We need our own AC servo motor for the feed axes of mid-size machine tools. Builders who buy our amplifier keep asking for a matching motor, and we now buy it in. It must give 1.8 kW: 11.5 N m continuous at 1500 rpm, 28.7 N m peak, 3000 rpm at most. The amplifier supplies 200 V three-phase, 16.7 A continuous and 42 A peak. It also wants 20-bit position over a serial link from inside the motor, on 5 V. Axes are tuned for a rotor inertia of 20 to 30 kg cm2. No holding brake.

It has to drop into existing machines. That means a 130 mm square flange, a 110 h7 pilot 6 mm high, and four 9 mm holes on a 145 mm circle, reached with a key from behind. The shaft is 24 h6 x 40 with a 28 mm shoulder behind it, an 8 x 7 key and an M5 end thread, and its tip is 58 mm ahead of the mounting face. Connectors are a MIL-C-5015 size 18-10 for power and a ten-way CM10 for position. Apart from those and what carries them, nothing may stand outside the flange's square. Keep it under 190 mm behind the mounting face and under 9.5 kg. Belts pull up to 980 N at mid-shaft, with 390 N axial, and the bearings should last 15,000 hours at rated speed like that. Coolant gets everywhere, so IP67 except at the shaft passage. It's rated on a 400 x 400 x 20 mm steel plate in 40 °C air, insulation class F.

Plan on 30,000 a year and a factory cost of about 240 dollars. We have our own press shop, machining, winding and moulding. Around us are the usual suppliers for forgings, castings of every kind, sintered parts, springs, extrusions, boards, rubber, tube and sheet work. Tooling is fine if it pays back.

**Design reasoning**

## What the ratings ask

11.5 N m at 1500 rpm is 11.5 x 157 = 1806 W. A closed motor without a fan can hold roughly 16 kPa of shear in its air gap. Inside a 130 mm square I can fit a rotor of 41.2 mm radius over the magnets, so the core needs 11.5 / (2 x π x 0.0412² x 16,000) = 67 mm. I take 138 sheets of 0.5 mm, 69 mm.

The belt pull acts 38 mm ahead of the mounting face. The bearings' middles lie 8 and 119 mm behind it, so the front one carries 980 x 157 / 111 = 1386 N and the rear one 406 N.

## Choices that set the layout

| Question | Taken | Alternative | Why it loses |
|---|---|---|---|
| Rotor | magnets on the surface | induction cage | 5% slip adds 95 W; at 0.33 K/W the frame is 31 K hotter, and the winding passes 145 °C |
| Stator | star of teeth, yoke pressed over it | one-piece sheet, wound by needle | only 0.8 mm is left between finished coils at the shoes; a needle for 1.6 mm wire needs about 3 mm, which costs a layer |
| Code disc | own bearings and a coupling | on the motor's shaft | housing and shaft grow apart by 11e-6 x 150 x 75 = 0.12 mm; the optics allow 0.1 |
| Housing joints | eight short bolts | four long tie bolts | nothing would hold the front end while the leads are fed into the rear bracket |
| Brackets | cast | milled from plate | the front one alone needs a 1.3 kg blank, mostly chips, which the 240 dollars don't allow |

## Winding for this amplifier

There are 12 teeth and 10 poles. Each tooth has 17 turns of 1.6 mm wire, four coils in series make a phase, and the phases are star connected. I estimate 68 mWb linked per phase with hot magnets, which gives 1.5 x 5 x 0.068 x 1.414 = 0.72 N m/A. The rated torque then takes about 16 A, and 42 A give about 30 N m. At 3000 rpm the line voltage from the magnets is 131 V, under the 200 V supply.

Coils are wound on an arbor over two insulators and two folded papers, then slid onto the star from outside. The price is a 0.5 mm steel bridge between neighbouring shoes, which leaks some flux. A heavy-copper ring board on the rear insulators links the coils.

## Rotor: torque, cogging and inertia

Two rows of ten magnets, 4 mm thick, are offset by 3 degrees. Cogging repeats every 360 / 60 = 6 degrees, so the rows oppose each other. At 3000 rpm a magnet pulls outward with 0.0203 x 0.039 x 314² = 78 N; a row of ten puts 10 x 78 / (2 x π) = 124 N in the 0.3 mm aramid band. That is 12 MPa where it takes over 1000, so it holds them even without the glue. The running gap is 0.5 mm over the band.

The core has no lightening holes because the axis wants inertia: about 15 kg cm2 from the core, 6 from the magnets and 3 from shaft and rings.

## Getting 166 W out

Coils lose 3 x 16.1² x 0.113 x 1.4 = 123 W hot. With iron, leads, magnets and bearings I estimate 166 W. At an estimated 0.33 K/W the frame reaches 40 + 55 = 95 °C, and the winding about 120 °C.

The frame is an aluminium tube, 127 mm outside with a 3 mm wall, shrunk on the yoke. Ribs and fins stand only where the square leaves room, and the corners stay open for the mounting bolts. The fit is 0.2 mm, 0.125 at the least. Heat takes 121 x 11e-6 x 75 = 0.10 mm, so 0.025 mm is left. That still holds roughly 165 N m with the yoke taken as stiff, against 28.7. Two pins clock the stator.

## Bearings that stay put when hot

The 28 mm shoulder must pass the front bearing, so its bore is 30 mm: a 6206. With 390 N axial and 90 N of preload its equivalent load is 0.56 x 1386 + 1.8 x 480 = 1640 N. Life is (19,500 / 1640)³ = 1680 million turns, or 18,700 h at 1500 rpm.

Its aluminium seat grows 0.05 mm more than the ring, and so loses the press fit. A screwed retainer therefore clamps the ring, which stands 0.11 to 0.27 mm proud. The rear 6204 slides to take up growth against a wave washer. It runs in a ground steel sleeve, since a bare aluminium bore would open by 0.04 mm.

## Twenty bits behind a hot motor

A glass disc with 1024 lines, each divided by 1024, gives 1,048,576 counts. Its hub runs in two preloaded miniature bearings. An Oldham coupler drives it, and a steel leaf in each tongue removes the backlash. At full torque the unloaded rotor reaches 28.7 / 0.00245 = 11,700 rad/s², and the disc and hub then need about 0.009 N m. A leaf presses with 6 N at 3.7 mm and holds 0.022 N m.

## Pieces and how they are made

| Pieces | Material | Process, and what it asks |
|---|---|---|
| Front bracket | A356 | gravity die-cast, as its flange is 12 mm solid; turned |
| Frame | 6063-T6 | extruded: one section, bored and tapped |
| Rear bracket, encoder cover, encoder base | A380 | pressure die-cast with draft; slides for the connector openings in bracket and cover |
| Star, yoke and rotor sheets | M400-50A | progressive dies; half-sheared pegs interlock the packs |
| Tooth insulators, coupler | PPS-GF40 | moulded without slides |
| Dust ring | PBT-GF30 | moulded |
| Shaft, bearing sleeve | C45 | turned, seats ground |
| Balance rings, encoder hub | stainless 303 | turned; hub seats ground |
| Bearing retainer | S355 | stamped |
| Coupler leaves | stainless 301 | formed from strip |
| Connection ring, encoder board | FR4 | etched |
| Cover gasket | NBR | die-cut |

Bearings, magnets, wire, slot paper, receptacles, disc, detector, O-rings, pins and screws are bought.

## Leads that can be soldered

Three 2.5 mm² phase leads carry 16.7 / 2.5 = 6.7 A/mm². With the earth lead they run along the rear bracket's wall and up a tower. The receptacle can only be soldered with that bracket in place. Each lead therefore has a bight that pays out 55 mm or more, and a collar on the bearing hub keeps the slack off the shaft. The encoder harness has a loop, so the cover comes off before it is unplugged.

## Order of assembly and service

1. Slide the coils on the star, press on the yoke, solder the ring, varnish, and shrink on the frame at 150 °C.
2. Build the rotor, press it into the front bracket's bearing and fit the circlip from the front. Guide this front end into the stator and bolt it.
3. Feed the leads, bolt on the rear bracket, then solder and screw on the power receptacle.
4. Fit coupler, encoder, board and cover. Write the angle offset into the encoder on the test stand.

For service, four screws open the encoder.

## Check against the brief

| Target | Verdict |
|---|---|
| 11.5 N m within 16.7 A; 28.7 N m within 42 A | about 16 A and 30 N m estimated; to be tested |
| 3000 rpm on 200 V | met without load, 131 V from the magnets; torque at that speed to be tested |
| 20 bits, serial, 5 V | 20 bits in counts; the board's chips aren't drawn and must be chosen and laid out first, so link and accuracy are to be tested |
| Inertia 20 to 30 kg cm2 | met, about 24 |
| Flange, shaft and connector sizes | met: flange 130, pilot 109.98 x 6, four 9 mm holes on 145, 9 mm from the tube where an M8 head needs 6.5; shaft 23.99 x 40, shoulder 28, tip at 58, key 8 x 7, M5; 18-10 and CM10 |
| Inside the 130 mm square | met, 130 mm at the widest; only the power connector and its tower stand out, as allowed |
| Under 190 mm behind the face | met, 170.5 mm |
| Under 9.5 kg | met, 8.6 kg |
| 980 N and 390 N for 15,000 h | met for fatigue, 18,700 h; grease life to be tested |
| IP67 except at the shaft | O-rings and gaskets at the housing's joints, labels over the two pressed-in pins; to be tested |
| Class F in 40 °C air | about 120 °C estimated; to be tested |
| 240 dollars at 30,000 a year | not costed; castings, extrusion, stamped cores and arbor-wound coils serve it, but parts and labour must be summed before release |

Still open:
- The press fits need closer bands than their processes usually hold, so more inspection. Trial runs must show that they hold, or the pieces need finishing to size.
- Hot, the encoder's bearings can have 0.01 mm of play in their bore. At the track that is 0.01 / 16 rad, about 100 counts, so the outer rings must be bonded in.
- The coupler's sliding faces need a life test.
- The winding has no temperature sensor and relies on the amplifier's overload protection; the buyer has yet to say whether that suits this winding.

design.py (build123d, millimetres) builds the pieces and their assembly, and ends with product, the parts list, where each made piece names the folder of its shop programs. Its other words: bodies: what moves as one, the first standing still; joins: how the copies of a body hold; joints: a tree, each at 0 in the pose drawn; flexible: thin and springy; cables: drawn only; order: each copy with the way it comes from, and how far; show: about six seconds of the product at work; stands: false if it is held, hung or bolted down; mounted: what a wall, door or bench holds; part_of: the larger machine; in_place: wound, tied or threaded where it sits; carries: the load of its use; yearly: how many are made in a year; spec: the ratings, loads, sizes and flows of such a product; drives: what moves each axis; tolerances: datums, sizes and fits that matter, by piece. Part 1 of 3:

FILE: design.py
"""AC servo motor, 1.8 kW, 11.5 N m, 1500 rpm, 200 V, with a 130 mm flange and an optical encoder."""

import functools
import math

from build123d import *


# The motor's own frame: z runs along the shaft from the mounting face to the rear, y is up.
# Each made piece has its origin on the axis.

# Casting
STOCK, FRONT_STOCK = 0.5, 1  # on faces that are machined: pressure and gravity die castings
DRAFT = 1.5  # outside
CORE_DRAFT = 3  # inside
DEEP_DRAFT = 2  # in deep cores and bores
BLEND = 1  # where a round wall stands on a plate

# Tapped holes: thread, pitch, length of thread, depth of the drill
BOLT_TAP = (5, 0.8, 14.5, 17.5)
SHAFT_TAP = (5, 0.8, 12, 15)
M4_TAP = (4, 0.7, 9.5, 11.5)
M3_TAP = (3, 0.5, 7, 8.5)
SMALL_TAP = (2.5, 0.45, 5.3, 6.3)
CLEAR = {2.5: 2.9, 3: 3.4, 4: 4.5, 5: 5.5}

# Flange: the 130 mm servo face, pilot 110 h7, four M8 bolts on a circle of 145
FLANGE, FLANGE_R, FLANGE_T = 130, 22, 12
PILOT_D, PILOT_H, PILOT_BORE = 109.98, 6, 102
MOUNT_PCD, MOUNT_D = 145, 9
NOTCH_W, NOTCH_DEPTH = 12, 8

# Frame: a tube with a bolt rib and three fins on each side
FRAME_Z, FRAME_L, FRAME_R = 18.5, 79.5, 63.5
RIB_AT, RIB_W, RIB_TOP = 32.5, 11, 64.5
RIB_GROOVE_W, RIB_GROOVE_DEPTH, RIB_GROOVE_PITCH = 3.2, 1, 4.7
FIN_T, FINS = 1.5, 3
BOLT_AT = (-RIB_AT, 59)
FRAME_BORE, FRAME_STEP_BORE, FRAME_STEP = 121, 120, 4.5  # the stator stops on the step
FRAME_SHRINK = 0.2  # the frame goes on at 150 C, and still grips the stator when the motor is hot
REGISTER_GROWTH = 0.13  # the shrink opens both ends of the frame by this much, and the spigots are turned to suit
STOP_PIN_D, STOP_PIN_L, STOP_PIN_Z, STOP_PIN_ANGLES = 3, 5, 55.5, (90, 180)  # under the labels; they clock the stator
LEAD_IN = 0.5
SPIGOT_L, SPIGOT_PLAY = 4.2, 0.04
ORING_CORD, ORING_LAND, ORING_GROOVE_W, ORING_GROOVE_DEPTH = 1.5, 0.8, 2.1, 1.15

# Front bracket, inside and behind the pilot
FRONT_BEARING = (30, 62, 16, 40.4)  # 6206: bore, outside, width, inner ring's shoulder
SEAL_BORE, SEAL_RELIEF_D, SEAL_RELIEF = 45, 55, 0.5  # seat of the optional oil seal
FRONT_NOSE, FRONT_HUB_R = 5, 35.5
FRONT_WEB_Z, FRONT_WEB_T, FRONT_ROOM_R = 3, 4, 57.4
FRONT_RIB_W, FRONT_RIB_H = 4, 5
RETAINER_D, RETAINER_BORE, RETAINER_T, RETAINER_PCD, RETAINER_BOSS_D = 82, 55, 2, 71, 9
FRONT_SEAT_D = FRONT_BEARING[1] - 0.025  # N6
FRONT_SEAT_L = FRONT_BEARING[2] - 0.25  # within 0.02; a ring of 16 +0/-0.12 stands 0.11 to 0.27 proud, and the retainer clamps it with 1.9 kN or more

# Rear bracket, from its joint face
REAR_Z = FRAME_Z + FRAME_L
PLATE_T, LUG_L, BAR_W = 5, 11.5, 48
DRUM_R, DRUM_END, DRUM_EDGE, LUG_EDGE = 61, 31.5, 1, 0.6
REAR_FIN_T, REAR_FIN_R, REAR_FIN_PITCH, REAR_FIN_DRAFT = 2.7, 65, 6, 1.1
SIDE_FIN_FIRST, SIDE_FINS = -22, 11
TOP_FIN_FIRST, TOP_FINS = 24.5, 3
NECK_R, NECK_END = 42.5, 45.5
EAR_X, EAR_Y, EAR_R = 27.5, 41.5, 2.5
COVER_SCREW_AT = (24, 38)
EAR_CORE_AT, EAR_CORE_D, EAR_CORE_END, BOLT_CORE_D = (18.5, 36), 4, 41, 4.6
TOWER, TOWER_R, TOWER_Z, TOWER_TOP = 35, 3, 19, 81.5
TOWER_ROOM, TOWER_ROOM_R, TOWER_FLOOR = 28, 10.5, 48
REAR_BEARING = (20, 47, 14, 28.6)  # 6204
REAR_BEARING_Z, REAR_HUB_Z, REAR_HUB_R = 14, 13, 30
GUARD_Z, GUARD_R = 5.5, 27.4  # a collar on the hub reaches through the connection ring, and shuts the leads off from all that turns
SLEEVE_SEAT_D, SLEEVE_PRESS, SLEEVE_PLAY = 52, 0.08, 0.01  # a steel sleeve takes the sliding bearing; half the press is left at 100 C
SLEEVE_CLOSURE = 0.05  # the press closes the sleeve's bore by up to this much, so it is ground that much larger
REAR_ROOM_R, REAR_WALL_T, REAR_RIB_W, REAR_RIB_Z = 57.9, 4, 2.5, 21
WAVE_D, WAVE_BORE, WAVE_T, WAVE_H = 46.6, 39.2, 0.6, 2.2  # free height 3.94
SHIM_D, SHIM_BORE, SHIM_T = 46.7, 37, 0.5  # 47 d12 outside
REAR_SEAT_END = REAR_BEARING_Z + REAR_BEARING[2] + WAVE_H + SHIM_T
SHAFT_HOLE, NECK_BORE, NECK_SEAT_L = 22, 73, 3.5
ENCODER_FLOOR, ENCODER_PILOT_D, ENCODER_PILOT_H = 34.5, 30, 2
GASKET_RECESS_D, GASKET_GAP = 82.6, 0.8
EARTH_AT, EARTH_Z, EARTH_BOSS_D, EARTH_ANGLE = (-33, -33), 17, 8, 315

# Encoder cover, from its joint face
COVER_Z = REAR_Z + NECK_END
COVER_RIM_T, COVER_R, COVER_L, COVER_EDGE = 4, 39.5, 26, 1.5
COVER_ROOM_R, COVER_BACK_T, COVER_SPIGOT_L = 34.7, 2.5, 2.5
PAD_X, PAD_W, PAD_TOP = -16, 23, 40
PAD_Z = COVER_RIM_T + PAD_W / 2
PAD_BORE, PAD_CORE_L, PAD_UNDER = 15, 18.5, 31.5
COVER_GASKET_D, COVER_GASKET_BORE, GASKET_T = 81, 74.8, 1

# Shaft: end 24 h6 x 40 with an 8 x 7 key to JIS B 1301
SHAFT_TIP, SHAFT_D, SHAFT_END_L, SHOULDER_D, SHOULDER_RUN = -58, 23.99, 40, 28, 1.5
KEY_W, KEY_H, KEY_L = 8, 7, 28
KEYWAY_W, KEYWAY_L, KEYWAY_DEPTH = 7.97, 29, 4  # P9
SHAFT_ANGLE = -11
JOURNAL_Z, CIRCLIP_GROOVE_D, CIRCLIP_GROOVE_W, CIRCLIP_T = -4.5, 28.6, 1.6, 1.5
CIRCLIP = (CIRCLIP_GROOVE_D, CIRCLIP_T, 3.5, 5, 4.2, 4, 2)  # groove, thickness, width, lug, gap, the lug's width and hole
COLLAR_D, CORE_SEAT_D, SPACER_D, STUB_D, STUB_L, CENTRE_D = 38, 34.05, 26, 14, 3.5, 5.2
CORE_GROOVE_W, CORE_GROOVE_DEPTH = 6, 3

# Cores: the die interlocks the sheets by half-sheared pegs, and closes each pack to its height, within half a sheet, with a pierced end sheet
SHEET, SHEETS = 0.5, 138
PEG_D, PEG_H, PEG_PRESS = 2, 0.3, 0.02
PEG_SLOTS, PEG_ROOM = 3, 2.5  # radial slots of this length centre an end sheet and grip their pegs; the other pegs stand free in holes of this size

# Stator: a star of 12 teeth, joined by thin bridges at the bore, takes the finished coils from outside; then the yoke is pressed over it
TEETH = 12
STACK_Z, STACK_L = FRAME_Z + FRAME_STEP, SHEET * SHEETS  # 1.8 short of the rear spigot
STATOR_D, STATOR_BORE = FRAME_BORE + FRAME_SHRINK, 84
TOOTH_W, SHOE_AT, YOKE_AT, TOOTH_END, TOOTH_PRESS = 11.2, 43.2, 54.1, 55.6, 0.02
BRIDGE_T, BRIDGE_W, SLOT_R, NOTCH_R = 0.5, 3, 0.5, 0.3
STOP_NOTCH_W, STOP_NOTCH_DEPTH = STOP_PIN_D + 0.1, 2.3
TOOTH_PEG_AT, YOKE_PEG_AT, YOKE_PEG_ANGLE, YOKE_PEGS = 49, 57.7, 8, 6

# Insulation: paper is folded all round each side of a coil, against the core and the next coil; 2.9 of creepage at its ends
COIL_PLAY = 0.15  # at each end of the tooth
COIL_Z, COIL_L = STACK_Z - COIL_PLAY, STACK_L + 2 * COIL_PLAY
LINER_T, LINER_OVER, LINER_R, LINER_LAP = 0.25, 2.5, 0.6, 5.5
LINER_L = COIL_L + 2 * LINER_OVER
SADDLE_H, SADDLE_R, CHEEK_H, CHEEK_W, CHEEK_T, CHEEK_POST_W = 4.7, 2.2, 11.5, 17, 1.35, 3.2

# Winding: 17 turns of 1.6 mm copper on each tooth, four coils in series, star connected, 0.113 ohm a phase at 20 C
# With hot magnets a phase links 68 mWb: 11.5 N m at the shaft take 16.1 A, and 42 A give 30 N m
# Losses at rated load: coils 123 W, ring and leads 4 W, iron 32 W at 125 Hz, magnets 3 W, bearings 4 W; 166 W in all
# On the rating's steel plate of 400 x 400 x 20, in air of 40 C, 0.33 K/W bring the frame to 95 C, and 0.2 K/W the winding to 120 C: class F allows 145
WIRE_D, WIRE_PITCH = 1.69, 1.73  # over the enamel
LAYERS = [(5, 4, 3, 2, 1, 0), (0, 1, 2, 3, 4, 5), (5, 4, 3, 2, 1, 0)]  # places along the tooth, from the shoe
WIRE_U = (SHOE_AT + YOKE_AT - 5 * WIRE_PITCH) / 2
WIRE_T = TOOTH_W / 2 + LINER_T + WIRE_PITCH / 2
START_LEAD = (54.8, -1)
FINISH_LEAD = (WIRE_U, -WIRE_T - 2 * WIRE_PITCH)
RING_D, RING_BORE, RING_T, RING_HOLE = 113.6, 65, 2, 1.9
TAPE_T, TAPE_W = 0.2, 10  # between the ring's pads and the earthed bracket
RING_Z = COIL_Z + COIL_L + CHEEK_H
LEAD_L = CHEEK_H + RING_T + 1
PHASE_R, PHASE_ANGLES, PHASE_HOLE = 38.5, {"V": 0, "U": 15, "W": 30}, 2.3

# Rotor, 10 poles in two rows that are offset against cogging
POLES, SKEW = 10, 3
CORE_D, CORE_BORE, TAB_W, TAB_H = 74.4, 34, 5.9, 2.5
NIB_W, NIB_H = 1.8, 0.8
CORE_PEG_AT, CORE_PEGS = 28, 5
MAGNET_W, MAGNET_T, MAGNET_EDGE, MAGNET_L = 21, 4, 3.2, STACK_L / 2
BAND_T = 0.3  # leaves a running gap of 0.5
BALANCE_D, BALANCE_BORE, BALANCE_T, BALANCE_HUB_D, BALANCE_L = 75, CORE_BORE, 2, 58, 4

# Encoder: 1024 lines, each divided by 1024. Its hub runs in two preloaded bearings of its own, which also shut the optics off from the motor,
# and an Oldham coupling drives it, so that play and growth of the motor's shaft don't reach the disc
COUPLER_D, COUPLER_T, COUPLER_FLOAT, DRIVE_SLOT_W, DRIVE_SLOT_DEPTH = 17, 1.5, 0.3, 3, 3.3
TONGUE_L, TONGUE_H, TONGUE_PLAY, TONGUE_CORNER_R, TONGUE_BLEND, TONGUE_EDGE = 16, 3.2, 0.1, 1, 0.3, 0.2  # flank and pocket are held within 0.05
LIP_T, LIP_MOUTH = 0.8, 7  # two lips keep a leaf in its tongue until the slot presses it clear of them
# A bowed steel leaf in each tongue presses with about 6 N, and holds 0.02 N m without backlash; the disc needs 0.01
LEAF_T, LEAF_W, LEAF_SPAN, LEAF_TOE, LEAF_R = 0.25, TONGUE_H - TONGUE_BLEND, 12.8, 0.3, 1
LEAF_SLOPE, LEAF_FREE = 15, 7  # degrees: legs and toes as fitted, and how much further the crown is bent when free
BASE_Z = REAR_Z + ENCODER_FLOOR
BASE_D, BASE_T, BASE_SCREW_R, BASE_SCREW_ANGLE = 67, 4.4, 29, 60
BASE_SOCKET, BASE_RIM_W, BASE_RIM_H = ENCODER_PILOT_H + 0.3, 1.5, 1
BOSS_D, BOSS_MOUTH_D, BOSS_FLOOR, BOSS_TOP = 22, 17, 6.3, 14.2
HUB_BEARING, HUB_BEARING_FLANGE = (8, 14, 4, 9.8), (15.6, 0.8)  # MF148; the flange's diameter and thickness
HUB_CLIP = (7.6, 0.8, 1.5, 3.2, 1, 2.2, 1.2)  # groove, thickness, width, lug, gap, the lug's width and hole
HUB_GROOVE_W, HUB_WAVE = 0.9, (9.4, 8.1, 0.2, 0.7)
HUB_SHOULDER_D, HUB_SHOULDER_L, HUB_FLANGE_D, HUB_FLANGE_T = 9.2, 0.5, 20, 1.2
DISC_D, DISC_BORE, DISC_T, DISC_SHIFT = 38, 12, 1, 0.1  # the disc can be shifted on its hub to centre the track
TRACK_R, DETECTOR_W, DETECTOR_H, OPTICAL_GAP = 16, 4, 1.6, 0.2  # from the disc's lines to the reticle, within 0.1
POST_R, POST_D, POST_ANGLE = 26.5, 5.5, 90
POST_TOP = BOSS_TOP + HUB_BEARING_FLANGE[1] + HUB_SHOULDER_L + HUB_FLANGE_T + DISC_T + OPTICAL_GAP + DETECTOR_H
DOWEL_D, DOWEL_L, DOWEL_ANGLES, DOWEL_HOLE = 2, 6, (30, 150), 2.05  # they locate the board, and with it the reticle
DUST_D, DUST_WALL, DUST_KEY_W, DUST_KEY_L = 45, 1.3, 7, 1.8
DUST_H = POST_TOP - BASE_T - 0.3  # the board seats on the posts alone
POCKET_TOP, WIRE_WAY_W, WIRE_WAY_H = 11.4, 3.8, 3
EMITTER_D, EMITTER_L, EMITTER_RIM, EMITTER_PINS, EMITTER_Z = 4.7, 5, 5.4, 2.54, 5.8
BOARD_Z = BASE_Z + POST_TOP
BOARD_D, BOARD_T, BOARD_HOLE = 60, 1.6, 2.7
HARNESS_HEADER, EMITTER_HEADER = (5, (3, 9)), (2, (0, -20))  # ways, place
HEADER_PITCH, HEADER_H, HEADER_BACK, HEADER_MOUTH, HEADER_WALL, PLUG_L = 2, 6.4, 3, -5, 1, 10

# Receptacles: flange, its thickness, screw pitch, screw, barrel, its length, rear shell, its length
POWER = (35, 3, 27, 3, 28.6, 19, 25.4, 8)  # MIL-C-5015 size 18-10, thread 1 1/8-18
SIGNAL = (22, 1.5, 17, 2.5, 15, 9, 13.5, 7)  # CM10 type, ten ways
POWER_PINS = {"A": (3.4, -3.4), "B": (3.4, 3.4), "C": (-3.4, 3.4), "D": (-3.4, -3.4)}
SIGNAL_PINS = [(x, y) for y, row in ((2.5, (2.5, 0, -2.5)), (0, (3.75, 1.25, -1.25, -3.75)), (-2.5, (2.5, 0, -2.5))) for x in row]
CUP_L = 4
FLANGE_GASKET_T, FLANGE_GASKET_GAP = 0.5, 0.4
POWER_CAP = (31.5, 24, 4, 9, 2)  # outside, height, edge radius, the drip's width and height
SIGNAL_CAP = (17.5, 10, 2, 5, 1)
CAP_LIFT, CAP_STRETCH = 0.3, 0.5  # the caps are this much smaller than their barrels

# Leads: diameter over the insulation, and bend radius in diameters
POWER_LEAD_D, SIGNAL_LEAD_D, EMITTER_LEAD_D, LEAD_BEND = 2.7, 1, 0.6, 3.2
LANE_R, LANE_Z, LANE_PITCH, LANE_STEP = 54.5, 114.3, 3, 15  # the power leads lie side by side along the wall of the rear bracket
# A bight in each power lead pays out 55 or more above the tower, where the receptacle is soldered lying on its side; the earth lead comes taut last
BIGHT_R, BIGHT_BACK, EARTH_BIGHT_AT = 37, 25, 285
LOOP_AT, LOOP_PITCH = (-14, -6), 1.8  # the harness lies in a loop under the cover

# Labels: length, width, corner radius, middle behind the mounting face
NAMEPLATE, FILM, WARNING, LABEL_T = (36, 24, 1.5, 56), (39, 28, 0.5, 56), (42, 20, 0.5, 55), 0.1

BOLT_WASHER, SMALL_WASHER = (8.8, 5.2, 1.6), (7, 4.2, 1.2)  # outside, bore, thickness
SEAL_STEP_W, SEAL_STEP_DEPTH, BEARING_EDGE = 0.11, 0.09, 0.055  # in the bearings' rings, as parts of their width and of the inner shoulder's rise
TERMINAL_T, TERMINAL_BARREL_D, TERMINAL_BARREL_AT, TERMINAL_BARREL_L = 0.8, 4, 7, 4.8
ON_BASE = (Align.CENTER, Align.CENTER, Align.MIN)
UNDER = (Align.CENTER, Align.CENTER, Align.MAX)


def lean(height, angle):
    return height * math.tan(math.radians(angle))


def polar(radius, angle):
    return radius * math.cos(math.radians(angle)), radius * math.sin(math.radians(angle))


def turned(point, angle):
    c, s = polar(1, angle)
    return point[0] * c - point[1] * s, point[0] * s + point[1] * c


def pinwheel(point):
    return [turned(point, 90 * side) for side in range(4)]


def square(pitch, x=0, y=0):
    return [(x + a * pitch / 2, y + b * pitch / 2) for a, b in ((1, 1), (-1, 1), (-1, -1), (1, -1))]


def half_section(*points):
    """A half section to revolve about the axis; points are (radius, z) or (radius, z, corner radius)."""
    with BuildSketch(Plane.XZ) as section:
        Polygon(*[p[:2] for p in points], align=None)
        for r, z, corner in (p for p in points if len(p) == 3):
            fillet(section.vertices().sort_by_distance((r, z, 0))[0], corner)
    return section.sketch


def foot(radius, z):
    """The first points of a round body that rises from the plate at z, with a blend at its root."""
    return [(0, z - BLEND), (radius + 1.1 * BLEND, z - BLEND), (radius + 1.1 * BLEND, z), (radius, z, BLEND)]


def tapped_hole(thread, pitch, length, depth):
    CounterBoreHole((thread - pitch) / 2, thread / 2, length, depth)


def on_top(x, y, z):
    """The place of something that stands on a face that looks up."""
    return Plane((x, y, z), x_dir=(1, 0, 0), z_dir=(0, 1, 0)).location


def spigot_contour(bore, face, way):
    """A spigot with its O-ring groove, from its end to the joint face."""
    register = bore + REGISTER_GROWTH
    r, root = (register - SPIGOT_PLAY) / 2, register / 2 - ORING_GROOVE_DEPTH
    far = ORING_LAND + ORING_GROOVE_W
    steps = [(r - LEAD_IN, SPIGOT_L), (r, SPIGOT_L - LEAD_IN), (r, far), (root, far), (root, ORING_LAND), (r, ORING_LAND), (r, 0)]
    return [(radius, face + way * z) for radius, z in steps]


def blocks(grow, places=(-RIB_AT, RIB_AT)):
    """The frame's ribs and fin groups as solid blocks, as both brackets repeat them."""
    with BuildSketch() as outline:
        with PolarLocations(0, 4), Locations([(x, RIB_TOP + grow) for x in places]):
            RectangleRounded(RIB_W + 2 * grow, 2 * RIB_W, 1, align=(Align.CENTER, Align.MAX))
    return outline.sketch


# ---------------------------------------------------------------- housing

FRONT_END = FRAME_Z + SPIGOT_L
FRONT_SEAT = [(FRONT_SEAT_D / 2 + LEAD_IN, FRONT_SEAT_L), (FRONT_SEAT_D / 2, FRONT_SEAT_L - LEAD_IN), (FRONT_SEAT_D / 2, 0),
              (SEAL_RELIEF_D / 2, 0), (SEAL_RELIEF_D / 2 - SEAL_RELIEF, -SEAL_RELIEF), (SEAL_BORE / 2, -SEAL_RELIEF), (SEAL_BORE / 2, -FRONT_NOSE - 1)]
PILOT = [(PILOT_D / 2 - LEAD_IN - 1, -PILOT_H - 1), (PILOT_D / 2, -PILOT_H + LEAD_IN), (PILOT_D / 2, 0)]
MOUNT_HOLES = pinwheel(polar(MOUNT_PCD / 2, 45))
RETAINER_HOLES = pinwheel(polar(RETAINER_PCD / 2, 45))
BOLT_HOLES = pinwheel(BOLT_AT)
SWING_R = 85  # clears every corner


@functools.cache
def front_casting():
    """The front bracket as it leaves the die, which parts at the back of the flange."""
    # Poured by gravity, since the solid flange is too thick for a pressure die
    floor, top, seat_top = FRONT_WEB_Z + FRONT_WEB_T, FRONT_END + FRONT_STOCK, FRONT_BEARING[2] + FRONT_STOCK
    seat_r, spigot_r = FRONT_BEARING[1] / 2 - FRONT_STOCK, FRAME_STEP_BORE / 2 + FRONT_STOCK
    with BuildPart() as casting:
        with BuildSketch(Plane.XY.offset(FLANGE_T)):
            RectangleRounded(FLANGE, FLANGE, FLANGE_R)
        extrude(amount=-FLANGE_T - FRONT_STOCK, taper=DRAFT)
        skirt = FRAME_Z + FRONT_STOCK - FLANGE_T
        extrude(Pos(0, 0, FLANGE_T) * blocks(lean(skirt, DRAFT)), skirt, taper=DRAFT)
        revolve(half_section(*foot(FRAME_R + lean(skirt, DRAFT), FLANGE_T), (FRAME_R, FLANGE_T + skirt), (0, FLANGE_T + skirt)), Axis.Z)
        revolve(half_section((0, FLANGE_T), (spigot_r + lean(top - FLANGE_T, DRAFT), FLANGE_T), (spigot_r, top), (0, top)), Axis.Z)
        revolve(half_section((0, 0), (PILOT_D / 2 + FRONT_STOCK + lean(PILOT_H, CORE_DRAFT), 0), (PILOT_D / 2 + FRONT_STOCK, -PILOT_H), (0, -PILOT_H)), Axis.Z)
        # the recess inside the pilot, round the nose
        deep = lean(FRONT_WEB_Z + PILOT_H, CORE_DRAFT)
        revolve(half_section((0, -PILOT_H), (PILOT_BORE / 2, -PILOT_H), (PILOT_BORE / 2 - deep, FRONT_WEB_Z, 2), (FRONT_HUB_R, FRONT_WEB_Z, 2),
                             (FRONT_HUB_R - deep, -FRONT_NOSE, 1.5), (0, -FRONT_NOSE)), Axis.Z, mode=Mode.SUBTRACT)
        with BuildSketch(Plane.XY.offset(FRONT_WEB_Z)):
            with PolarLocations((FRONT_HUB_R + PILOT_BORE / 2) / 2, 4):
                Rectangle(PILOT_BORE / 2 - FRONT_HUB_R + 4, FRONT_RIB_W)
        extrude(amount=-FRONT_RIB_H, taper=CORE_DRAFT)
        # the room for the coil ends, round the bearing's hub
        revolve(half_section((0, top), (FRONT_ROOM_R, top), (FRONT_ROOM_R - lean(top - floor, CORE_DRAFT), floor, 2), (FRONT_HUB_R + lean(seat_top - floor, CORE_DRAFT), floor, 2),
                             (FRONT_HUB_R, seat_top), (0, seat_top)), Axis.Z, mode=Mode.SUBTRACT)
        with BuildSketch(Plane.XY.offset(seat_top)):
            with Locations(RETAINER_HOLES):
                Circle(RETAINER_BOSS_D / 2)
        extrude(amount=floor - seat_top, taper=-CORE_DRAFT)
        revolve(half_section((0, seat_top), (seat_r, seat_top), (seat_r - lean(seat_top, DEEP_DRAFT), FRONT_STOCK, 1), (SEAL_BORE / 2 - FRONT_STOCK, FRONT_STOCK),
                             (SEAL_BORE / 2 - FRONT_STOCK - lean(FRONT_NOSE, CORE_DRAFT), -FRONT_NOSE), (0, -FRONT_NOSE)), Axis.Z, mode=Mode.SUBTRACT)
        # notches for the heads of the frame bolts, and cored mounting holes
        with BuildSketch(Plane.XY.offset(NOTCH_DEPTH)):
            with PolarLocations(0, 4), Locations((BOLT_AT[0], BOLT_AT[1] - NOTCH_W / 2 + 1)):
                RectangleRounded(NOTCH_W - 1, 2 * NOTCH_W, NOTCH_W / 2 - 1, align=(Align.CENTER, Align.MIN))
        extrude(amount=-NOTCH_DEPTH - FRONT_STOCK, taper=-CORE_DRAFT, mode=Mode.SUBTRACT)
        with BuildSketch(Plane.XY.offset(-FRONT_STOCK)):
            with Locations(MOUNT_HOLES):
                Circle(MOUNT_D / 2 - FRONT_STOCK)
        extrude(amount=FLANGE_T + FRONT_STOCK, taper=CORE_DRAFT, mode=Mode.SUBTRACT)
    return casting.part


def make_front_bracket():
    with BuildPart() as bracket:
        add(front_casting())
        revolve(half_section((0, FRONT_END), *spigot_contour(FRAME_STEP_BORE, FRAME_Z, 1), (SWING_R, FRAME_Z), (SWING_R, FRONT_END + 2), (0, FRONT_END + 2)), Axis.Z, mode=Mode.SUBTRACT)
        revolve(half_section((0, FRONT_END), (RETAINER_D / 2, FRONT_END), (RETAINER_D / 2, FRONT_SEAT_L), *FRONT_SEAT, (0, FRONT_SEAT[-1][1])), Axis.Z, mode=Mode.SUBTRACT)
        revolve(half_section(*PILOT, (SWING_R, 0), (SWING_R, PILOT[0][1])), Axis.Z, mode=Mode.SUBTRACT)
        with Locations(MOUNT_HOLES):
            Hole(MOUNT_D / 2)
        with Locations(BOLT_HOLES):
            Hole(CLEAR[5] / 2)
        with Locations((0, 0, FRONT_SEAT_L)), Locations(RETAINER_HOLES):
            tapped_hole(*M4_TAP)
    return bracket.part


FRAME_INSIDE = [(FRAME_BORE / 2 + LEAD_IN, FRAME_L), (FRAME_BORE / 2, FRAME_L - LEAD_IN), (FRAME_BORE / 2, FRAME_STEP), (FRAME_STEP_BORE / 2, FRAME_STEP),
                (FRAME_STEP_BORE / 2, LEAD_IN), (FRAME_STEP_BORE / 2 + LEAD_IN, 0)]


def frame_section():
    """The outside of the extruded section."""
    with BuildSketch() as section:
        Circle(FRAME_R)
        with PolarLocations(0, 4):
            with Locations((-RIB_AT, 0)):
                RectangleRounded(RIB_W, RIB_TOP, 0.5, align=(Align.CENTER, Align.MIN))
            with Locations((-RIB_AT, RIB_TOP)), GridLocations(RIB_GROOVE_PITCH, 0, 2, 1):
                RectangleRounded(RIB_GROOVE_W, 2 * RIB_GROOVE_DEPTH, 0.5, mode=Mode.SUBTRACT)
            with Locations((RIB_AT, 0)), GridLocations((RIB_W - FIN_T) / (FINS - 1), 0, FINS, 1):
                RectangleRounded(FIN_T, RIB_TOP, 0.5, align=(Align.CENTER, Align.MIN))
        fillet([v for v in section.vertices() if abs(math.hypot(v.X, v.Y) - FRAME_R) < 1e-4], 0.6)
    return section.sketch


def make_frame():
    with BuildPart() as frame:
        extrude(frame_section(), FRAME_L, dir=(0, 0, 1))
        revolve(half_section((0, FRAME_L), *FRAME_INSIDE, (0, 0)), Axis.Z, mode=Mode.SUBTRACT)
        for x, y in BOLT_HOLES:
            with Locations(Pos(x, y, FRAME_L), Pos(x, y, 0) * Rot(180, 0, 0)):
                tapped_hole(*BOLT_TAP)
        with Locations([Rot(0, 0, angle - 90) * on_top(0, FRAME_R, STOP_PIN_Z - FRAME_Z) for angle in STOP_PIN_ANGLES]):
            Hole(STOP_PIN_D / 2, STOP_PIN_L)
    return frame.part


REAR_SEAT = [(SLEEVE_SEAT_D / 2 + LEAD_IN, REAR_HUB_Z - LEAD_IN), (SLEEVE_SEAT_D / 2, REAR_HUB_Z), (SLEEVE_SEAT_D / 2, REAR_SEAT_END), (SHAFT_HOLE / 2, REAR_SEAT_END)]
NECK_SEAT = [(GASKET_RECESS_D / 2, NECK_END), (GASKET_RECESS_D / 2, NECK_END - GASKET_GAP), (NECK_BORE / 2 + 0.3, NECK_END - GASKET_GAP),
             (NECK_BORE / 2, NECK_END - GASKET_GAP - 0.3), (NECK_BORE / 2, NECK_END - NECK_SEAT_L)]
BASE_SEAT_R = BASE_D / 2 + 0.5
COVER_HOLES = pinwheel(COVER_SCREW_AT)
BASE_HOLES = [polar(BASE_SCREW_R, BASE_SCREW_ANGLE + 120 * k) for k in range(3)]
TOWER_HOLES = square(POWER[2], 0, TOWER_Z)


def neck_outline(grow):
    """The neck's and the cover's rim, with four square ears."""
    with BuildSketch() as outline:
        Circle(NECK_R + grow)
        with PolarLocations(0, 4):
            RectangleRounded(EAR_X + grow, EAR_Y + grow, EAR_R + grow, align=Align.MIN)
    return outline.sketch


def rear_room():
    """The core of the rear bracket, without the bearing's hub."""
    wall, mouth = DRUM_END - REAR_WALL_T, -SPIGOT_L - STOCK
    return half_section((0, mouth), (REAR_ROOM_R, mouth), (REAR_ROOM_R - lean(wall - mouth, DEEP_DRAFT), wall, 2), (NECK_R - 1, wall),
                        (NECK_R - 4, ENCODER_FLOOR - REAR_WALL_T), (0, ENCODER_FLOOR - REAR_WALL_T))


def tower_core():
    """The way of the motor's leads from the room to the power receptacle."""
    with BuildPart() as core:
        with BuildSketch(Plane(on_top(0, TOWER_TOP + STOCK, TOWER_Z))):
            RectangleRounded(TOWER_ROOM, TOWER_ROOM, TOWER_ROOM_R)
        extrude(amount=TOWER_FLOOR - TOWER_TOP, taper=DEEP_DRAFT)
    return core.part


def rear_lugs():
    with BuildPart() as lugs:
        extrude(Pos(0, 0, PLATE_T) * blocks(0.2, [-RIB_AT]), LUG_L - PLATE_T, taper=2)
        fillet(lugs.edges().group_by(Axis.Z)[-1], LUG_EDGE)
    return lugs.part


@functools.cache
def rear_casting():
    """The rear bracket as it leaves the die, which parts at the back of the plate; a slide cores the tower."""
    drum_l, neck_l, wall = DRUM_END - PLATE_T, NECK_END + STOCK - DRUM_END, ENCODER_FLOOR - REAR_WALL_T
    spigot_r, mouth, hub_top, seat_r = FRAME_BORE / 2 + STOCK, -SPIGOT_L - STOCK, REAR_HUB_Z - LEAD_IN, SLEEVE_SEAT_D / 2 - 0.3
    fins = [(90 * side, SIDE_FIN_FIRST + k * REAR_FIN_PITCH) for side in (1, 2, 3) for k in range(SIDE_FINS)]
    fins += [(0, TOP_FIN_FIRST + k * REAR_FIN_PITCH) for k in range(TOP_FINS)]
    with BuildPart() as casting:
        with BuildSketch(Plane.XY.offset(PLATE_T)):
            for angle, x in fins:
                with Locations(Rot(0, 0, angle) * Pos(x, math.sqrt(REAR_FIN_R**2 - x**2), 0)):
                    SlotOverall(12, REAR_FIN_T, rotation=90, align=(Align.MAX, Align.CENTER))
        extrude(amount=drum_l, taper=REAR_FIN_DRAFT)
        revolve(half_section((DRUM_R + 1, DRUM_END), (REAR_FIN_R + 1, DRUM_END - 3), (REAR_FIN_R + 1, DRUM_END)), Axis.Z, mode=Mode.SUBTRACT)
        revolve(half_section(*foot(DRUM_R, PLATE_T), (DRUM_R - lean(drum_l, DRAFT), DRUM_END, DRUM_EDGE), (0, DRUM_END)), Axis.Z)
        # the plate: the frame's outline, a bar before each row of fins, and the bolt lugs
        revolve(half_section((0, -STOCK), (FRAME_R, -STOCK), (FRAME_R + 0.2, PLATE_T), (0, PLATE_T)), Axis.Z)
        extrude(Pos(0, 0, PLATE_T) * blocks(0.2), -PLATE_T - STOCK, taper=2)
        with BuildSketch(Plane.XY.offset(PLATE_T)):
            with PolarLocations(FLANGE / 2, 3, 180, 270):
                RectangleRounded(RIB_W, BAR_W, 1, align=(Align.MAX, Align.CENTER))
        extrude(amount=-PLATE_T - STOCK, taper=2)
        add(rear_lugs())
        revolve(half_section((0, 0), (spigot_r + lean(-mouth, CORE_DRAFT), 0), (spigot_r, mouth), (0, mouth)), Axis.Z)
        extrude(Pos(0, 0, DRUM_END) * neck_outline(lean(neck_l, DRAFT)), neck_l, dir=(0, 0, 1), taper=DRAFT)
        revolve(half_section(*foot(NECK_R + lean(neck_l, DRAFT) + 0.05, DRUM_END), (NECK_R, DRUM_END + 3 * BLEND), (0, DRUM_END + 3 * BLEND)), Axis.Z)
        # the tower, widest at the parting
        front, back, half = TOWER_Z - TOWER / 2, TOWER_Z + TOWER / 2, TOWER / 2 + 0.4
        with BuildSketch(Plane.XZ.offset(-TOWER_TOP - STOCK)) as plan:
            side = [(half - lean(PLATE_T - front, DRAFT), front), (half, PLATE_T), (half - lean(back - PLATE_T, 1), back)]
            Polygon(*side, *[(-x, z) for x, z in side[::-1]], align=None)
            fillet([v for v in plan.vertices() if abs(v.Y - PLATE_T) > 1], TOWER_R)
        extrude(amount=TOWER_TOP + STOCK - NECK_BORE / 2)
        # inside: the room for the winding, the bearing's hub, ribs and bosses
        revolve(rear_room(), Axis.Z, mode=Mode.SUBTRACT)
        revolve(half_section((0, GUARD_Z), (REAR_HUB_R, GUARD_Z, 1), (REAR_HUB_R + lean(wall - GUARD_Z, DEEP_DRAFT), wall), (0, wall)), Axis.Z)
        with BuildSketch(Plane.XY.offset(REAR_RIB_Z)):
            with PolarLocations((REAR_HUB_R + REAR_ROOM_R) / 2 - 0.5, 3, 180, 270):
                Rectangle(REAR_ROOM_R - REAR_HUB_R + 1, REAR_RIB_W)
            with Locations(BASE_HOLES):
                Circle(3.3)
        extrude(amount=wall - REAR_RIB_Z + STOCK, taper=-CORE_DRAFT)
        with BuildSketch(Plane.XY.offset(EARTH_Z - STOCK)):
            with Locations(EARTH_AT):
                Circle(EARTH_BOSS_D / 2)
        extrude(amount=wall - EARTH_Z, taper=-CORE_DRAFT)
        # cores in the heavy places: under the ears and through the lugs
        with BuildSketch(Plane.XY.offset(EAR_CORE_END)):
            with Locations(pinwheel(EAR_CORE_AT)):
                Circle(EAR_CORE_D / 2)
        extrude(amount=DRUM_END - REAR_WALL_T - EAR_CORE_END, taper=-CORE_DRAFT, mode=Mode.SUBTRACT)
        with BuildSketch(Plane.XY.offset(PLATE_T)):
            with Locations(BOLT_HOLES):
                Circle(BOLT_CORE_D / 2)
        extrude(amount=LUG_L - PLATE_T, both=True, taper=-CORE_DRAFT, mode=Mode.SUBTRACT)
        # the encoder's chamber and the bearing's bore
        floor, pilot_r, pilot_top, neck_r = ENCODER_FLOOR + STOCK, ENCODER_PILOT_D / 2 + STOCK, ENCODER_FLOOR + ENCODER_PILOT_H, NECK_BORE / 2 - 0.4
        hole_r, seat_end = SHAFT_HOLE / 2, REAR_SEAT_END - STOCK
        revolve(half_section((0, GUARD_Z), (GUARD_R, GUARD_Z), (GUARD_R - lean(hub_top - GUARD_Z, CORE_DRAFT), hub_top), (seat_r, hub_top),
                             (seat_r - lean(seat_end - hub_top, DEEP_DRAFT), seat_end, 1), (hole_r, seat_end),
                             (hole_r + lean(pilot_top - seat_end, 4), pilot_top), (pilot_r, pilot_top), (pilot_r + 0.1, floor), (BASE_SEAT_R, floor), (BASE_SEAT_R + 0.3, floor - 1),
                             (neck_r - lean(NECK_END - floor + 1, CORE_DRAFT), floor - 1), (neck_r, NECK_END + STOCK), (0, NECK_END + STOCK)), Axis.Z, mode=Mode.SUBTRACT)
        add(tower_core(), mode=Mode.SUBTRACT)
    return casting.part


def make_rear_bracket():
    mouth, pilot_r, pilot_top = -SPIGOT_L - 2, ENCODER_PILOT_D / 2 - 0.01, ENCODER_FLOOR + ENCODER_PILOT_H
    with BuildPart() as bracket:
        add(rear_casting())
        revolve(half_section((0, -SPIGOT_L), *spigot_contour(FRAME_BORE, 0, -1), (SWING_R, 0), (SWING_R, mouth), (0, mouth)), Axis.Z, mode=Mode.SUBTRACT)
        revolve(half_section((0, REAR_SEAT[0][1]), *REAR_SEAT, (0, REAR_SEAT_END)), Axis.Z, mode=Mode.SUBTRACT)
        revolve(half_section((0, NECK_END + 2), (SWING_R, NECK_END + 2), (SWING_R, NECK_END), *NECK_SEAT, (0, NECK_END - NECK_SEAT_L)), Axis.Z, mode=Mode.SUBTRACT)
        revolve(half_section((pilot_r - 0.3, pilot_top), (pilot_r, pilot_top - 0.3), (pilot_r, ENCODER_FLOOR), (BASE_SEAT_R + 0.5, ENCODER_FLOOR), (BASE_SEAT_R + 0.5, pilot_top)), Axis.Z, mode=Mode.SUBTRACT)
        with Locations(on_top(0, TOWER_TOP, TOWER_Z)):
            Box(TOWER + 4, TOWER + 4, 2, align=ON_BASE, mode=Mode.SUBTRACT)
        with Locations([on_top(x, TOWER_TOP, z) for x, z in TOWER_HOLES]):
            tapped_hole(*M3_TAP)
        with Locations((0, 0, LUG_L)), Locations(BOLT_HOLES):
            Cylinder(CLEAR[5] / 2, LUG_L, align=UNDER, mode=Mode.SUBTRACT)
        with Locations((0, 0, NECK_END)), Locations(COVER_HOLES):
            tapped_hole(*M3_TAP)
        with Locations((0, 0, ENCODER_FLOOR)), Locations(BASE_HOLES):
            tapped_hole(*M3_TAP)
        with Locations(Pos(*EARTH_AT, EARTH_Z) * Rot(180, 0, 0)):
            Cylinder(EARTH_BOSS_D / 2 + 1, 2, align=ON_BASE, mode=Mode.SUBTRACT)  # a bright face for the earth terminal
            tapped_hole(*M4_TAP)
    return bracket.part


SLEEVE_L, SLEEVE_R, SLEEVE_BORE_R = REAR_SEAT_END - REAR_HUB_Z, (SLEEVE_SEAT_D + SLEEVE_PRESS) / 2, (REAR_BEARING[1] + SLEEVE_PLAY + SLEEVE_CLOSURE) / 2


def make_bearing_sleeve():
    with BuildPart() as sleeve:
        revolve(half_section((SLEEVE_BORE_R + LEAD_IN, 0), (SLEEVE_R, 0), (SLEEVE_R, SLEEVE_L - LEAD_IN), (SLEEVE_R - LEAD_IN, SLEEVE_L),
                             (SLEEVE_BORE_R, SLEEVE_L), (SLEEVE_BORE_R, LEAD_IN)), Axis.Z)
    return sleeve.part


COVER_SPIGOT = [(NECK_BORE / 2 - 0.55, -COVER_SPIGOT_L), (NECK_BORE / 2 - 0.05, -COVER_SPIGOT_L + LEAD_IN), (NECK_BORE / 2 - 0.05, 0)]
PAD_HOLES = square(SIGNAL[2], PAD_X, PAD_Z)


def cover_room():
    back = COVER_L - COVER_BACK_T
    return half_section((0, -COVER_SPIGOT_L), (COVER_ROOM_R, -COVER_SPIGOT_L), (COVER_ROOM_R - lean(back + COVER_SPIGOT_L, DEEP_DRAFT), back, 2), (0, back))

@functools.cache
def cover_casting():
    """The encoder cover as it leaves the die, which parts at the back of the rim; a slide cores the receptacle's hole."""
    cup_l, spigot_r = COVER_L - COVER_RIM_T, NECK_BORE / 2 + STOCK
    with BuildPart() as casting:
        extrude(Pos(0, 0, COVER_RIM_T) * neck_outline(0.15), COVER_RIM_T + STOCK, dir=(0, 0, -1), taper=2.5)
        revolve(half_section((0, 0), (spigot_r + 0.15, 0), (spigot_r, -COVER_SPIGOT_L), (0, -COVER_SPIGOT_L)), Axis.Z)
        revolve(half_section(*foot(COVER_R, COVER_RIM_T), (COVER_R - lean(cup_l, DRAFT), COVER_L, COVER_EDGE), (0, COVER_L)), Axis.Z)
        with BuildSketch(Plane.XZ.offset(-PAD_TOP - STOCK)):
            with Locations((PAD_X, PAD_Z)):
                Trapezoid(PAD_W + 0.6, PAD_W, 89)
        extrude(amount=PAD_TOP - PAD_UNDER + PAD_W / 2)
        revolve(cover_room(), Axis.Z, mode=Mode.SUBTRACT)
        # metal under the pad, for the receptacle's screws
        with BuildSketch(Plane.XY.offset(COVER_RIM_T)):
            with Locations((PAD_X + 3, PAD_UNDER)):
                Rectangle(PAD_W - 6, 3, align=(Align.CENTER, Align.MIN))
        extrude(amount=cup_l - 1, taper=-1)
        with BuildSketch(Plane(on_top(PAD_X, PAD_TOP + STOCK, PAD_Z))):
            Circle(PAD_BORE / 2)
        extrude(amount=-PAD_CORE_L, taper=DEEP_DRAFT, mode=Mode.SUBTRACT)
    return casting.part


def make_encoder_cover():
    with BuildPart() as cover:
        add(cover_casting())
        revolve(half_section(*COVER_SPIGOT, (SWING_R, 0), (SWING_R, -COVER_SPIGOT_L)), Axis.Z, mode=Mode.SUBTRACT)
        with Locations(on_top(PAD_X, PAD_TOP, PAD_Z)):
            Box(PAD_W + 4, PAD_W, 2, align=ON_BASE, mode=Mode.SUBTRACT)
        with Locations([on_top(x, PAD_TOP, z) for x, z in PAD_HOLES]):
            tapped_hole(*SMALL_TAP)
        with Locations(COVER_HOLES):
            Hole(CLEAR[3] / 2)
    return cover.part


def make_cover_gasket():
    with BuildPart() as gasket:
        Cylinder(COVER_GASKET_D / 2, GASKET_T, align=ON_BASE)
        Hole(COVER_GASKET_BORE / 2)
    return gasket.part


def make_bearing_retainer():
    with BuildPart() as retainer:
        Cylinder(RETAINER_D / 2, RETAINER_T, align=ON_BASE)
        Hole(RETAINER_BORE / 2)
        with Locations(RETAINER_HOLES):
            Hole(CLEAR[4] / 2)
    return retainer.part


# ---------------------------------------------------------------- stator

HALF_SLOT = 180 / TEETH
TOOTH_PEGS = [polar(TOOTH_PEG_AT, 2 * HALF_SLOT * k) for k in range(TEETH)]
YOKE_PEG_PLACES = [polar(YOKE_PEG_AT, YOKE_PEG_ANGLE + 360 / YOKE_PEGS * k) for k in range(YOKE_PEGS)]


def round_the_teeth(side):
    """A closed outline from the corners (u, t, radius) on one side of a tooth, from its axis to the slot's middle."""
    tooth = [*[(u, -t, radius) for u, t, radius in side[::-1] if math.degrees(math.atan2(t, u)) < HALF_SLOT - 0.01], *side]
    corners = [(*turned((u, t), 2 * HALF_SLOT * k), radius) for k in range(TEETH) for u, t, radius in tooth]
    with BuildSketch() as outline:
        with BuildLine():
            FilletPolyline(*[corner[:2] for corner in corners], radius=[corner[2] for corner in corners], close=True)
        make_face()
    return outline.sketch


def star_outline():
    """Each tooth with its shoe, and the notch that leaves a bridge to the next shoe."""
    shoe_t = lean(SHOE_AT, HALF_SLOT) - BRIDGE_W / 2 / math.cos(math.radians(HALF_SLOT))
    bridge = turned((STATOR_BORE / 2 + BRIDGE_T, -BRIDGE_W / 2), HALF_SLOT)
    return round_the_teeth([(TOOTH_END + TOOTH_PRESS, TOOTH_W / 2, SLOT_R), (SHOE_AT, TOOTH_W / 2, SLOT_R), (SHOE_AT, shoe_t, NOTCH_R), (*bridge, NOTCH_R)])


def yoke_bore():
    """A flat behind each coil, with a notch for its tooth."""
    return round_the_teeth([(TOOTH_END, TOOTH_W / 2, NOTCH_R), (YOKE_AT, TOOTH_W / 2, NOTCH_R), (YOKE_AT, lean(YOKE_AT, HALF_SLOT), 4 * SLOT_R)])


def yoke_outline():
    with BuildSketch() as outline:
        Circle(STATOR_D / 2)
        with Locations([Rot(0, 0, angle) * Pos(STATOR_D / 2, 0) for angle in STOP_PIN_ANGLES]):
            RectangleRounded(2 * STOP_NOTCH_DEPTH, STOP_NOTCH_W, NOTCH_R, mode=Mode.SUBTRACT)
    return outline.sketch


def end_openings(pegs):
    """An end sheet's slots as (place, angle), spread as evenly as the pegs allow, and the places of its clearance holes."""
    gripped = [pegs[round(k * len(pegs) / PEG_SLOTS)] for k in range(PEG_SLOTS)]
    return [((x, y), math.degrees(math.atan2(y, x))) for x, y in gripped], [peg for peg in pegs if peg not in gripped]


def make_lamination(outline, bore, pegs, end):
    """A sheet whose pegs wedge in the pits of the next one; the end sheet of a pack has slots and holes for them."""
    with BuildPart() as lamination:
        extrude(outline, SHEET, dir=(0, 0, 1))
        extrude(bore, SHEET, dir=(0, 0, 1), mode=Mode.SUBTRACT)
        if end:
            slots, holes = end_openings(pegs)
            with BuildSketch():
                with Locations([Pos(*peg) * Rot(0, 0, angle) for peg, angle in slots]):
                    SlotOverall(PEG_ROOM, PEG_D)
                with Locations(holes):
                    Circle(PEG_ROOM / 2)
            extrude(amount=SHEET, mode=Mode.SUBTRACT)
        else:
            with Locations(pegs):
                Cylinder(PEG_D / 2, PEG_H, align=ON_BASE, mode=Mode.SUBTRACT)
            with Locations([(x, y, SHEET) for x, y in pegs]):
                Cylinder((PEG_D + PEG_PRESS) / 2, PEG_H, align=ON_BASE)
    return lamination.part


def make_stator_lamination(end=False):
    return make_lamination(star_outline(), Circle(STATOR_BORE / 2), TOOTH_PEGS, end)


def make_stator_end_lamination():
    return make_stator_lamination(end=True)


def make_yoke_lamination(end=False):
    return make_lamination(yoke_outline(), yoke_bore(), YOKE_PEG_PLACES, end)


def make_yoke_end_lamination():
    return make_yoke_lamination(end=True)


def make_slot_liner():
    """Paper under the coil's side, up both its flanks, and folded shut over it with a lap."""
    def fold(inset):
        shoe, yoke, low = SHOE_AT + inset, YOKE_AT - inset, TOOTH_W / 2 + inset
        first = TOOTH_W / 2 + 2 * LINER_T + len(LAYERS) * WIRE_PITCH - inset
        second, edge = first + LINER_T + 0.02, YOKE_AT - 2 * LINER_R
        return [(edge, first), (shoe, first), (shoe, low), (yoke, low), (yoke, second), (edge - LINER_LAP, second)]

    outer, inner = fold(0), fold(LINER_T)
    with BuildPart() as liner:
        with BuildSketch():
            with BuildLine():
                FilletPolyline(*outer, radius=LINER_R)
                FilletPolyline(*inner, radius=LINER_R - LINER_T)
                Line(outer[0], inner[0])
                Line(outer[-1], inner[-1])
            make_face()
        extrude(amount=LINER_L / 2, both=True)
    return liner.part


def make_tooth_insulator():
    """A saddle that lifts the coil's end off the tooth, between a cheek and a post that carry the connection ring; the post passes the yoke's notch."""
    inner, outer, width = SHOE_AT - 0.05, YOKE_AT + 0.05, TOOTH_W - 0.2
    with BuildPart() as insulator:
        with BuildSketch(Plane.YZ.offset(inner - 0.5)) as saddle:
            Trapezoid(width, SADDLE_H, 89, align=(Align.CENTER, Align.MIN))
            fillet(saddle.vertices().group_by(Axis.Y)[-1], SADDLE_R)
        extrude(amount=outer - inner + 1.5)
        with BuildSketch():
            with Locations((inner, 0)):
                Rectangle(4, CHEEK_W, align=(Align.MAX, Align.CENTER))
            Circle(STATOR_BORE / 2, mode=Mode.SUBTRACT)
        extrude(amount=CHEEK_H, taper=0.6)
        with BuildSketch():
            with Locations((outer, 0.2 - width / 2)):
                RectangleRounded(CHEEK_T, CHEEK_POST_W, 0.4, align=Align.MIN)
        extrude(amount=CHEEK_H, taper=0.6)
        with BuildSketch():
            with Locations(((inner + outer) / 2, 0)):
                RectangleRounded(outer - inner - 1, width - 2 * CHEEK_T, 1.2)
        extrude(amount=SADDLE_H - CHEEK_T, taper=6, mode=Mode.SUBTRACT)
    return insulator.part


def coil_corners():
    """The wire's way round the tooth, from the start lead to the finish lead: its corners, and the bend radius at each."""
    runs = []  # each straight in a slot: place along the tooth, layer
    for layer, places in enumerate(LAYERS):
        runs = runs[:-1] + [(place, layer) for place in places for _ in range(2)]
    spots = [START_LEAD] + [(WIRE_U + place * WIRE_PITCH, (-1) ** k * (WIRE_T + layer * WIRE_PITCH)) for k, (place, layer) in enumerate(runs)]
    levels = [0] + [a[1] if a[0] == b[0] else b[1] for a, b in zip(runs, runs[1:])]
    points, radii = [(*START_LEAD, COIL_L + LEAD_L)], []
    for k, level in enumerate(levels):
        over = SADDLE_H + (level + 0.5) * WIRE_PITCH
        points += [(*spot, -over if k % 2 else COIL_L + over) for spot in spots[k:k + 2]]
        radii += [SADDLE_R + (layer + 0.5) * WIRE_PITCH for layer in (min(level, runs[max(k - 1, 0)][1]), level)]
    return [*points, (*spots[-1], COIL_L + LEAD_L)], radii


def make_coil():
    points, radii = coil_corners()
    with BuildPart() as coil:
        with BuildLine() as way:
            FilletPolyline(*points, radius=radii)
        with BuildSketch(Plane(points[0])):
            Circle(WIRE_D / 2)
        sweep(path=way.wire())
    return coil.part


COIL_ENDS = [[turned(lead, 2 * HALF_SLOT * k) for lead in (START_LEAD, FINISH_LEAD)] for k in range(TEETH)]
PHASE_PADS = [polar(PHASE_R, angle) for angle in PHASE_ANGLES.values()]


def make_connection_ring():
    with BuildPart() as ring:
        Cylinder(RING_D / 2, RING_T, align=ON_BASE)
        Hole(RING_BORE / 2)
        with Locations([end for ends in COIL_ENDS for end in ends]):
            Hole(RING_HOLE / 2)
        with Locations(PHASE_PADS):
            Hole(PHASE_HOLE / 2)
    return ring.part


# ---------------------------------------------------------------- rotor

COLLAR_END, CORE_SEAT_END = STACK_Z - BALANCE_L, STACK_Z + STACK_L + BALANCE_L + 1
REAR_JOURNAL_Z = REAR_Z + REAR_BEARING_Z
STUB_Z = REAR_JOURNAL_Z + REAR_BEARING[2] + 1
SHAFT_END = STUB_Z + STUB_L
CORE_PEG_PLACES = [polar(CORE_PEG_AT, 360 / CORE_PEGS * k + SKEW / 2) for k in range(CORE_PEGS)]
CORE_GROOVE_Z = COLLAR_END + 1
# Each step of the shaft from the tip to the rear: diameter, from, to
SHAFT_STEPS = [(SHAFT_D, SHAFT_TIP, SHAFT_TIP + SHAFT_END_L), (SHOULDER_D, SHAFT_TIP + SHAFT_END_L + SHOULDER_RUN, JOURNAL_Z), (FRONT_BEARING[0] + 0.01, JOURNAL_Z, FRONT_BEARING[2]),
               (COLLAR_D, FRONT_BEARING[2], COLLAR_END), (CORE_SEAT_D, COLLAR_END, CORE_SEAT_END), (SPACER_D, CORE_SEAT_END, REAR_JOURNAL_Z),
               (REAR_BEARING[0] + 0.01, REAR_JOURNAL_Z, STUB_Z), (STUB_D, STUB_Z, SHAFT_END)]
SHAFT_SEATS = [step for step in SHAFT_STEPS if step[0] not in (SHOULDER_D, COLLAR_D, SPACER_D, STUB_D)]


def shaft_contour(stock=0):
    """The shaft's outline, with a lead-in on each step that something passes, and stock for grinding on the seats."""
    points = []
    for d, start, end in SHAFT_STEPS:
        extra = stock if (d, start, end) in SHAFT_SEATS else 0
        r, lead_in = d / 2 + extra, LEAD_IN + extra
        first = [(r - lead_in, start), (r, start + lead_in)] if start in (SHAFT_TIP, JOURNAL_Z) else [(r, start)]
        last = [(r, end - lead_in), (r - lead_in, end)] if end >= CORE_SEAT_END else [(r, end)]
        points += first + last
    return points


def drive_slot():
    """The section of a slot for the coupler, with a lead-in at both walls; its mouth lies on the x axis."""
    wall = DRIVE_SLOT_W / 2
    with BuildSketch() as section:
        Polygon((0, 0), (wall + LEAD_IN, 0), (wall, LEAD_IN), (wall, DRIVE_SLOT_DEPTH), (0, DRIVE_SLOT_DEPTH), align=None)
        mirror(about=Plane.YZ)
    return section.sketch


def make_shaft():
    with BuildPart() as shaft:
        revolve(half_section((0, SHAFT_TIP), *shaft_contour(), (0, SHAFT_END)), Axis.Z)
        revolve(half_section((CIRCLIP_GROOVE_D / 2, 0), (COLLAR_D / 2, 0), (COLLAR_D / 2, -CIRCLIP_GROOVE_W), (CIRCLIP_GROOVE_D / 2, -CIRCLIP_GROOVE_W)), Axis.Z, mode=Mode.SUBTRACT)
        with BuildSketch(Plane(on_top(0, SHAFT_D / 2 - KEYWAY_DEPTH, SHAFT_TIP))):
            SlotOverall(2 * KEYWAY_L, KEYWAY_W, rotation=90)
        extrude(amount=KEY_H, mode=Mode.SUBTRACT)
        with BuildSketch(Plane(on_top(0, CORE_BORE / 2 - CORE_GROOVE_DEPTH, CORE_SEAT_END))):
            SlotOverall(2 * (CORE_SEAT_END - CORE_GROOVE_Z), CORE_GROOVE_W, rotation=90)  # takes the laminations' tabs
        extrude(amount=2 * CORE_GROOVE_DEPTH, mode=Mode.SUBTRACT)
        with Locations(Pos(0, 0, SHAFT_TIP) * Rot(180, 0, 0)):
            tapped_hole(*SHAFT_TAP)
        with Locations((0, 0, SHAFT_END)):
            Cone(0, CENTRE_D / 2, CENTRE_D / 2, align=UNDER, mode=Mode.SUBTRACT)
        extrude(on_top(0, 0, SHAFT_END) * drive_slot(), STUB_D, both=True, mode=Mode.SUBTRACT)  # drives the encoder, in line with the laminations' tabs
    return shaft.part


def rotor_outline():
    """The core's rim, with a nib between each two magnets; one nib stands half the skew off the tab."""
    with BuildSketch() as outline:
        Circle(CORE_D / 2)
        with PolarLocations(CORE_D / 2, POLES, 180 / POLES + SKEW / 2):
            RectangleRounded(2 * NIB_H, NIB_W, 0.3)
    return outline.sketch


def rotor_bore():
    with BuildSketch() as bore:
        Circle(CORE_BORE / 2)
        with Locations((0, CORE_BORE / 2)):
            RectangleRounded(TAB_W, 2 * TAB_H, 0.4, mode=Mode.SUBTRACT)
    return bore.sketch


def make_rotor_lamination(end=False):
    return make_lamination(rotor_outline(), rotor_bore(), CORE_PEG_PLACES, end)


def make_rotor_end_lamination():
    return make_rotor_lamination(end=True)


def make_magnet():
    foot = math.sqrt(CORE_D**2 - MAGNET_W**2) / 2
    with BuildPart() as magnet:
        with BuildSketch():
            with BuildLine():
                back = ThreePointArc((foot, MAGNET_W / 2), (CORE_D / 2, 0), (foot, -MAGNET_W / 2))
                crown = ThreePointArc((foot + MAGNET_EDGE, MAGNET_W / 2), (CORE_D / 2 + MAGNET_T, 0), (foot + MAGNET_EDGE, -MAGNET_W / 2))
                Line(back @ 0, crown @ 0)
                Line(back @ 1, crown @ 1)
            make_face()
        extrude(amount=MAGNET_L, dir=(0, 0, 1))
    return magnet.part


def make_magnet_band():
    with BuildPart() as band:
        Cylinder(CORE_D / 2 + MAGNET_T + BAND_T, STACK_L, align=ON_BASE)
        Hole(CORE_D / 2 + MAGNET_T)
    return band.part


BALANCE_OUTSIDE = [(BALANCE_HUB_D / 2 - LEAD_IN, BALANCE_L), (BALANCE_HUB_D / 2, BALANCE_L - LEAD_IN), (BALANCE_HUB_D / 2, BALANCE_T), (BALANCE_D / 2, BALANCE_T), (BALANCE_D / 2, 0)]


def make_balance_ring():
    bore = BALANCE_BORE / 2
    with BuildPart() as ring:
        revolve(half_section(*BALANCE_OUTSIDE, (bore + LEAD_IN, 0), (bore, LEAD_IN), (bore, BALANCE_L - LEAD_IN), (bore + LEAD_IN, BALANCE_L)), Axis.Z)
    return ring.part


# ---------------------------------------------------------------- encoder

POSTS = [polar(POST_R, POST_ANGLE + 120 * k) for k in range(3)]
DOWELS = [polar(POST_R, angle) for angle in DOWEL_ANGLES]
DOWEL_DEPTH = DOWEL_L - BOARD_T
EMITTER_AT = (0, -TRACK_R)
COUPLER_Z = SHAFT_END + COUPLER_FLOAT
HUB_Z = COUPLER_Z + COUPLER_T + COUPLER_FLOAT
# Along the hub, from its slotted end: the circlip's groove, the outer faces of both bearings, and the disc's seat
HUB_FIRST, HUB_SECOND = BASE_Z + BOSS_FLOOR - HUB_BEARING_FLANGE[1] - HUB_Z, BASE_Z + BOSS_TOP + HUB_BEARING_FLANGE[1] - HUB_Z
HUB_GROOVE_Z, HUB_SEAT = HUB_FIRST - HUB_WAVE[3] - HUB_CLIP[1], HUB_SECOND + HUB_SHOULDER_L + HUB_FLANGE_T
BASE_INSIDE = [(ENCODER_PILOT_D / 2 + 0.31, 0), (ENCODER_PILOT_D / 2 + 0.01, 0.3), (ENCODER_PILOT_D / 2 + 0.01, BASE_SOCKET), (BOSS_MOUTH_D / 2, BASE_SOCKET), (BOSS_MOUTH_D / 2, BOSS_FLOOR),
               (HUB_BEARING[1] / 2 + 0.2, BOSS_FLOOR), (HUB_BEARING[1] / 2 - 0.005, BOSS_FLOOR + 0.2), (HUB_BEARING[1] / 2 - 0.005, BOSS_TOP - 0.2), (HUB_BEARING[1] / 2 + 0.2, BOSS_TOP)]


# The leaf as fitted: the radius of its middle layer, the straight of each leg, and its height from heels to crown
LEAF_MID_R = LEAF_R + LEAF_T / 2
LEAF_LEG = LEAF_SPAN / 2 / math.cos(math.radians(LEAF_SLOPE)) - 2 * lean(LEAF_MID_R, LEAF_SLOPE)
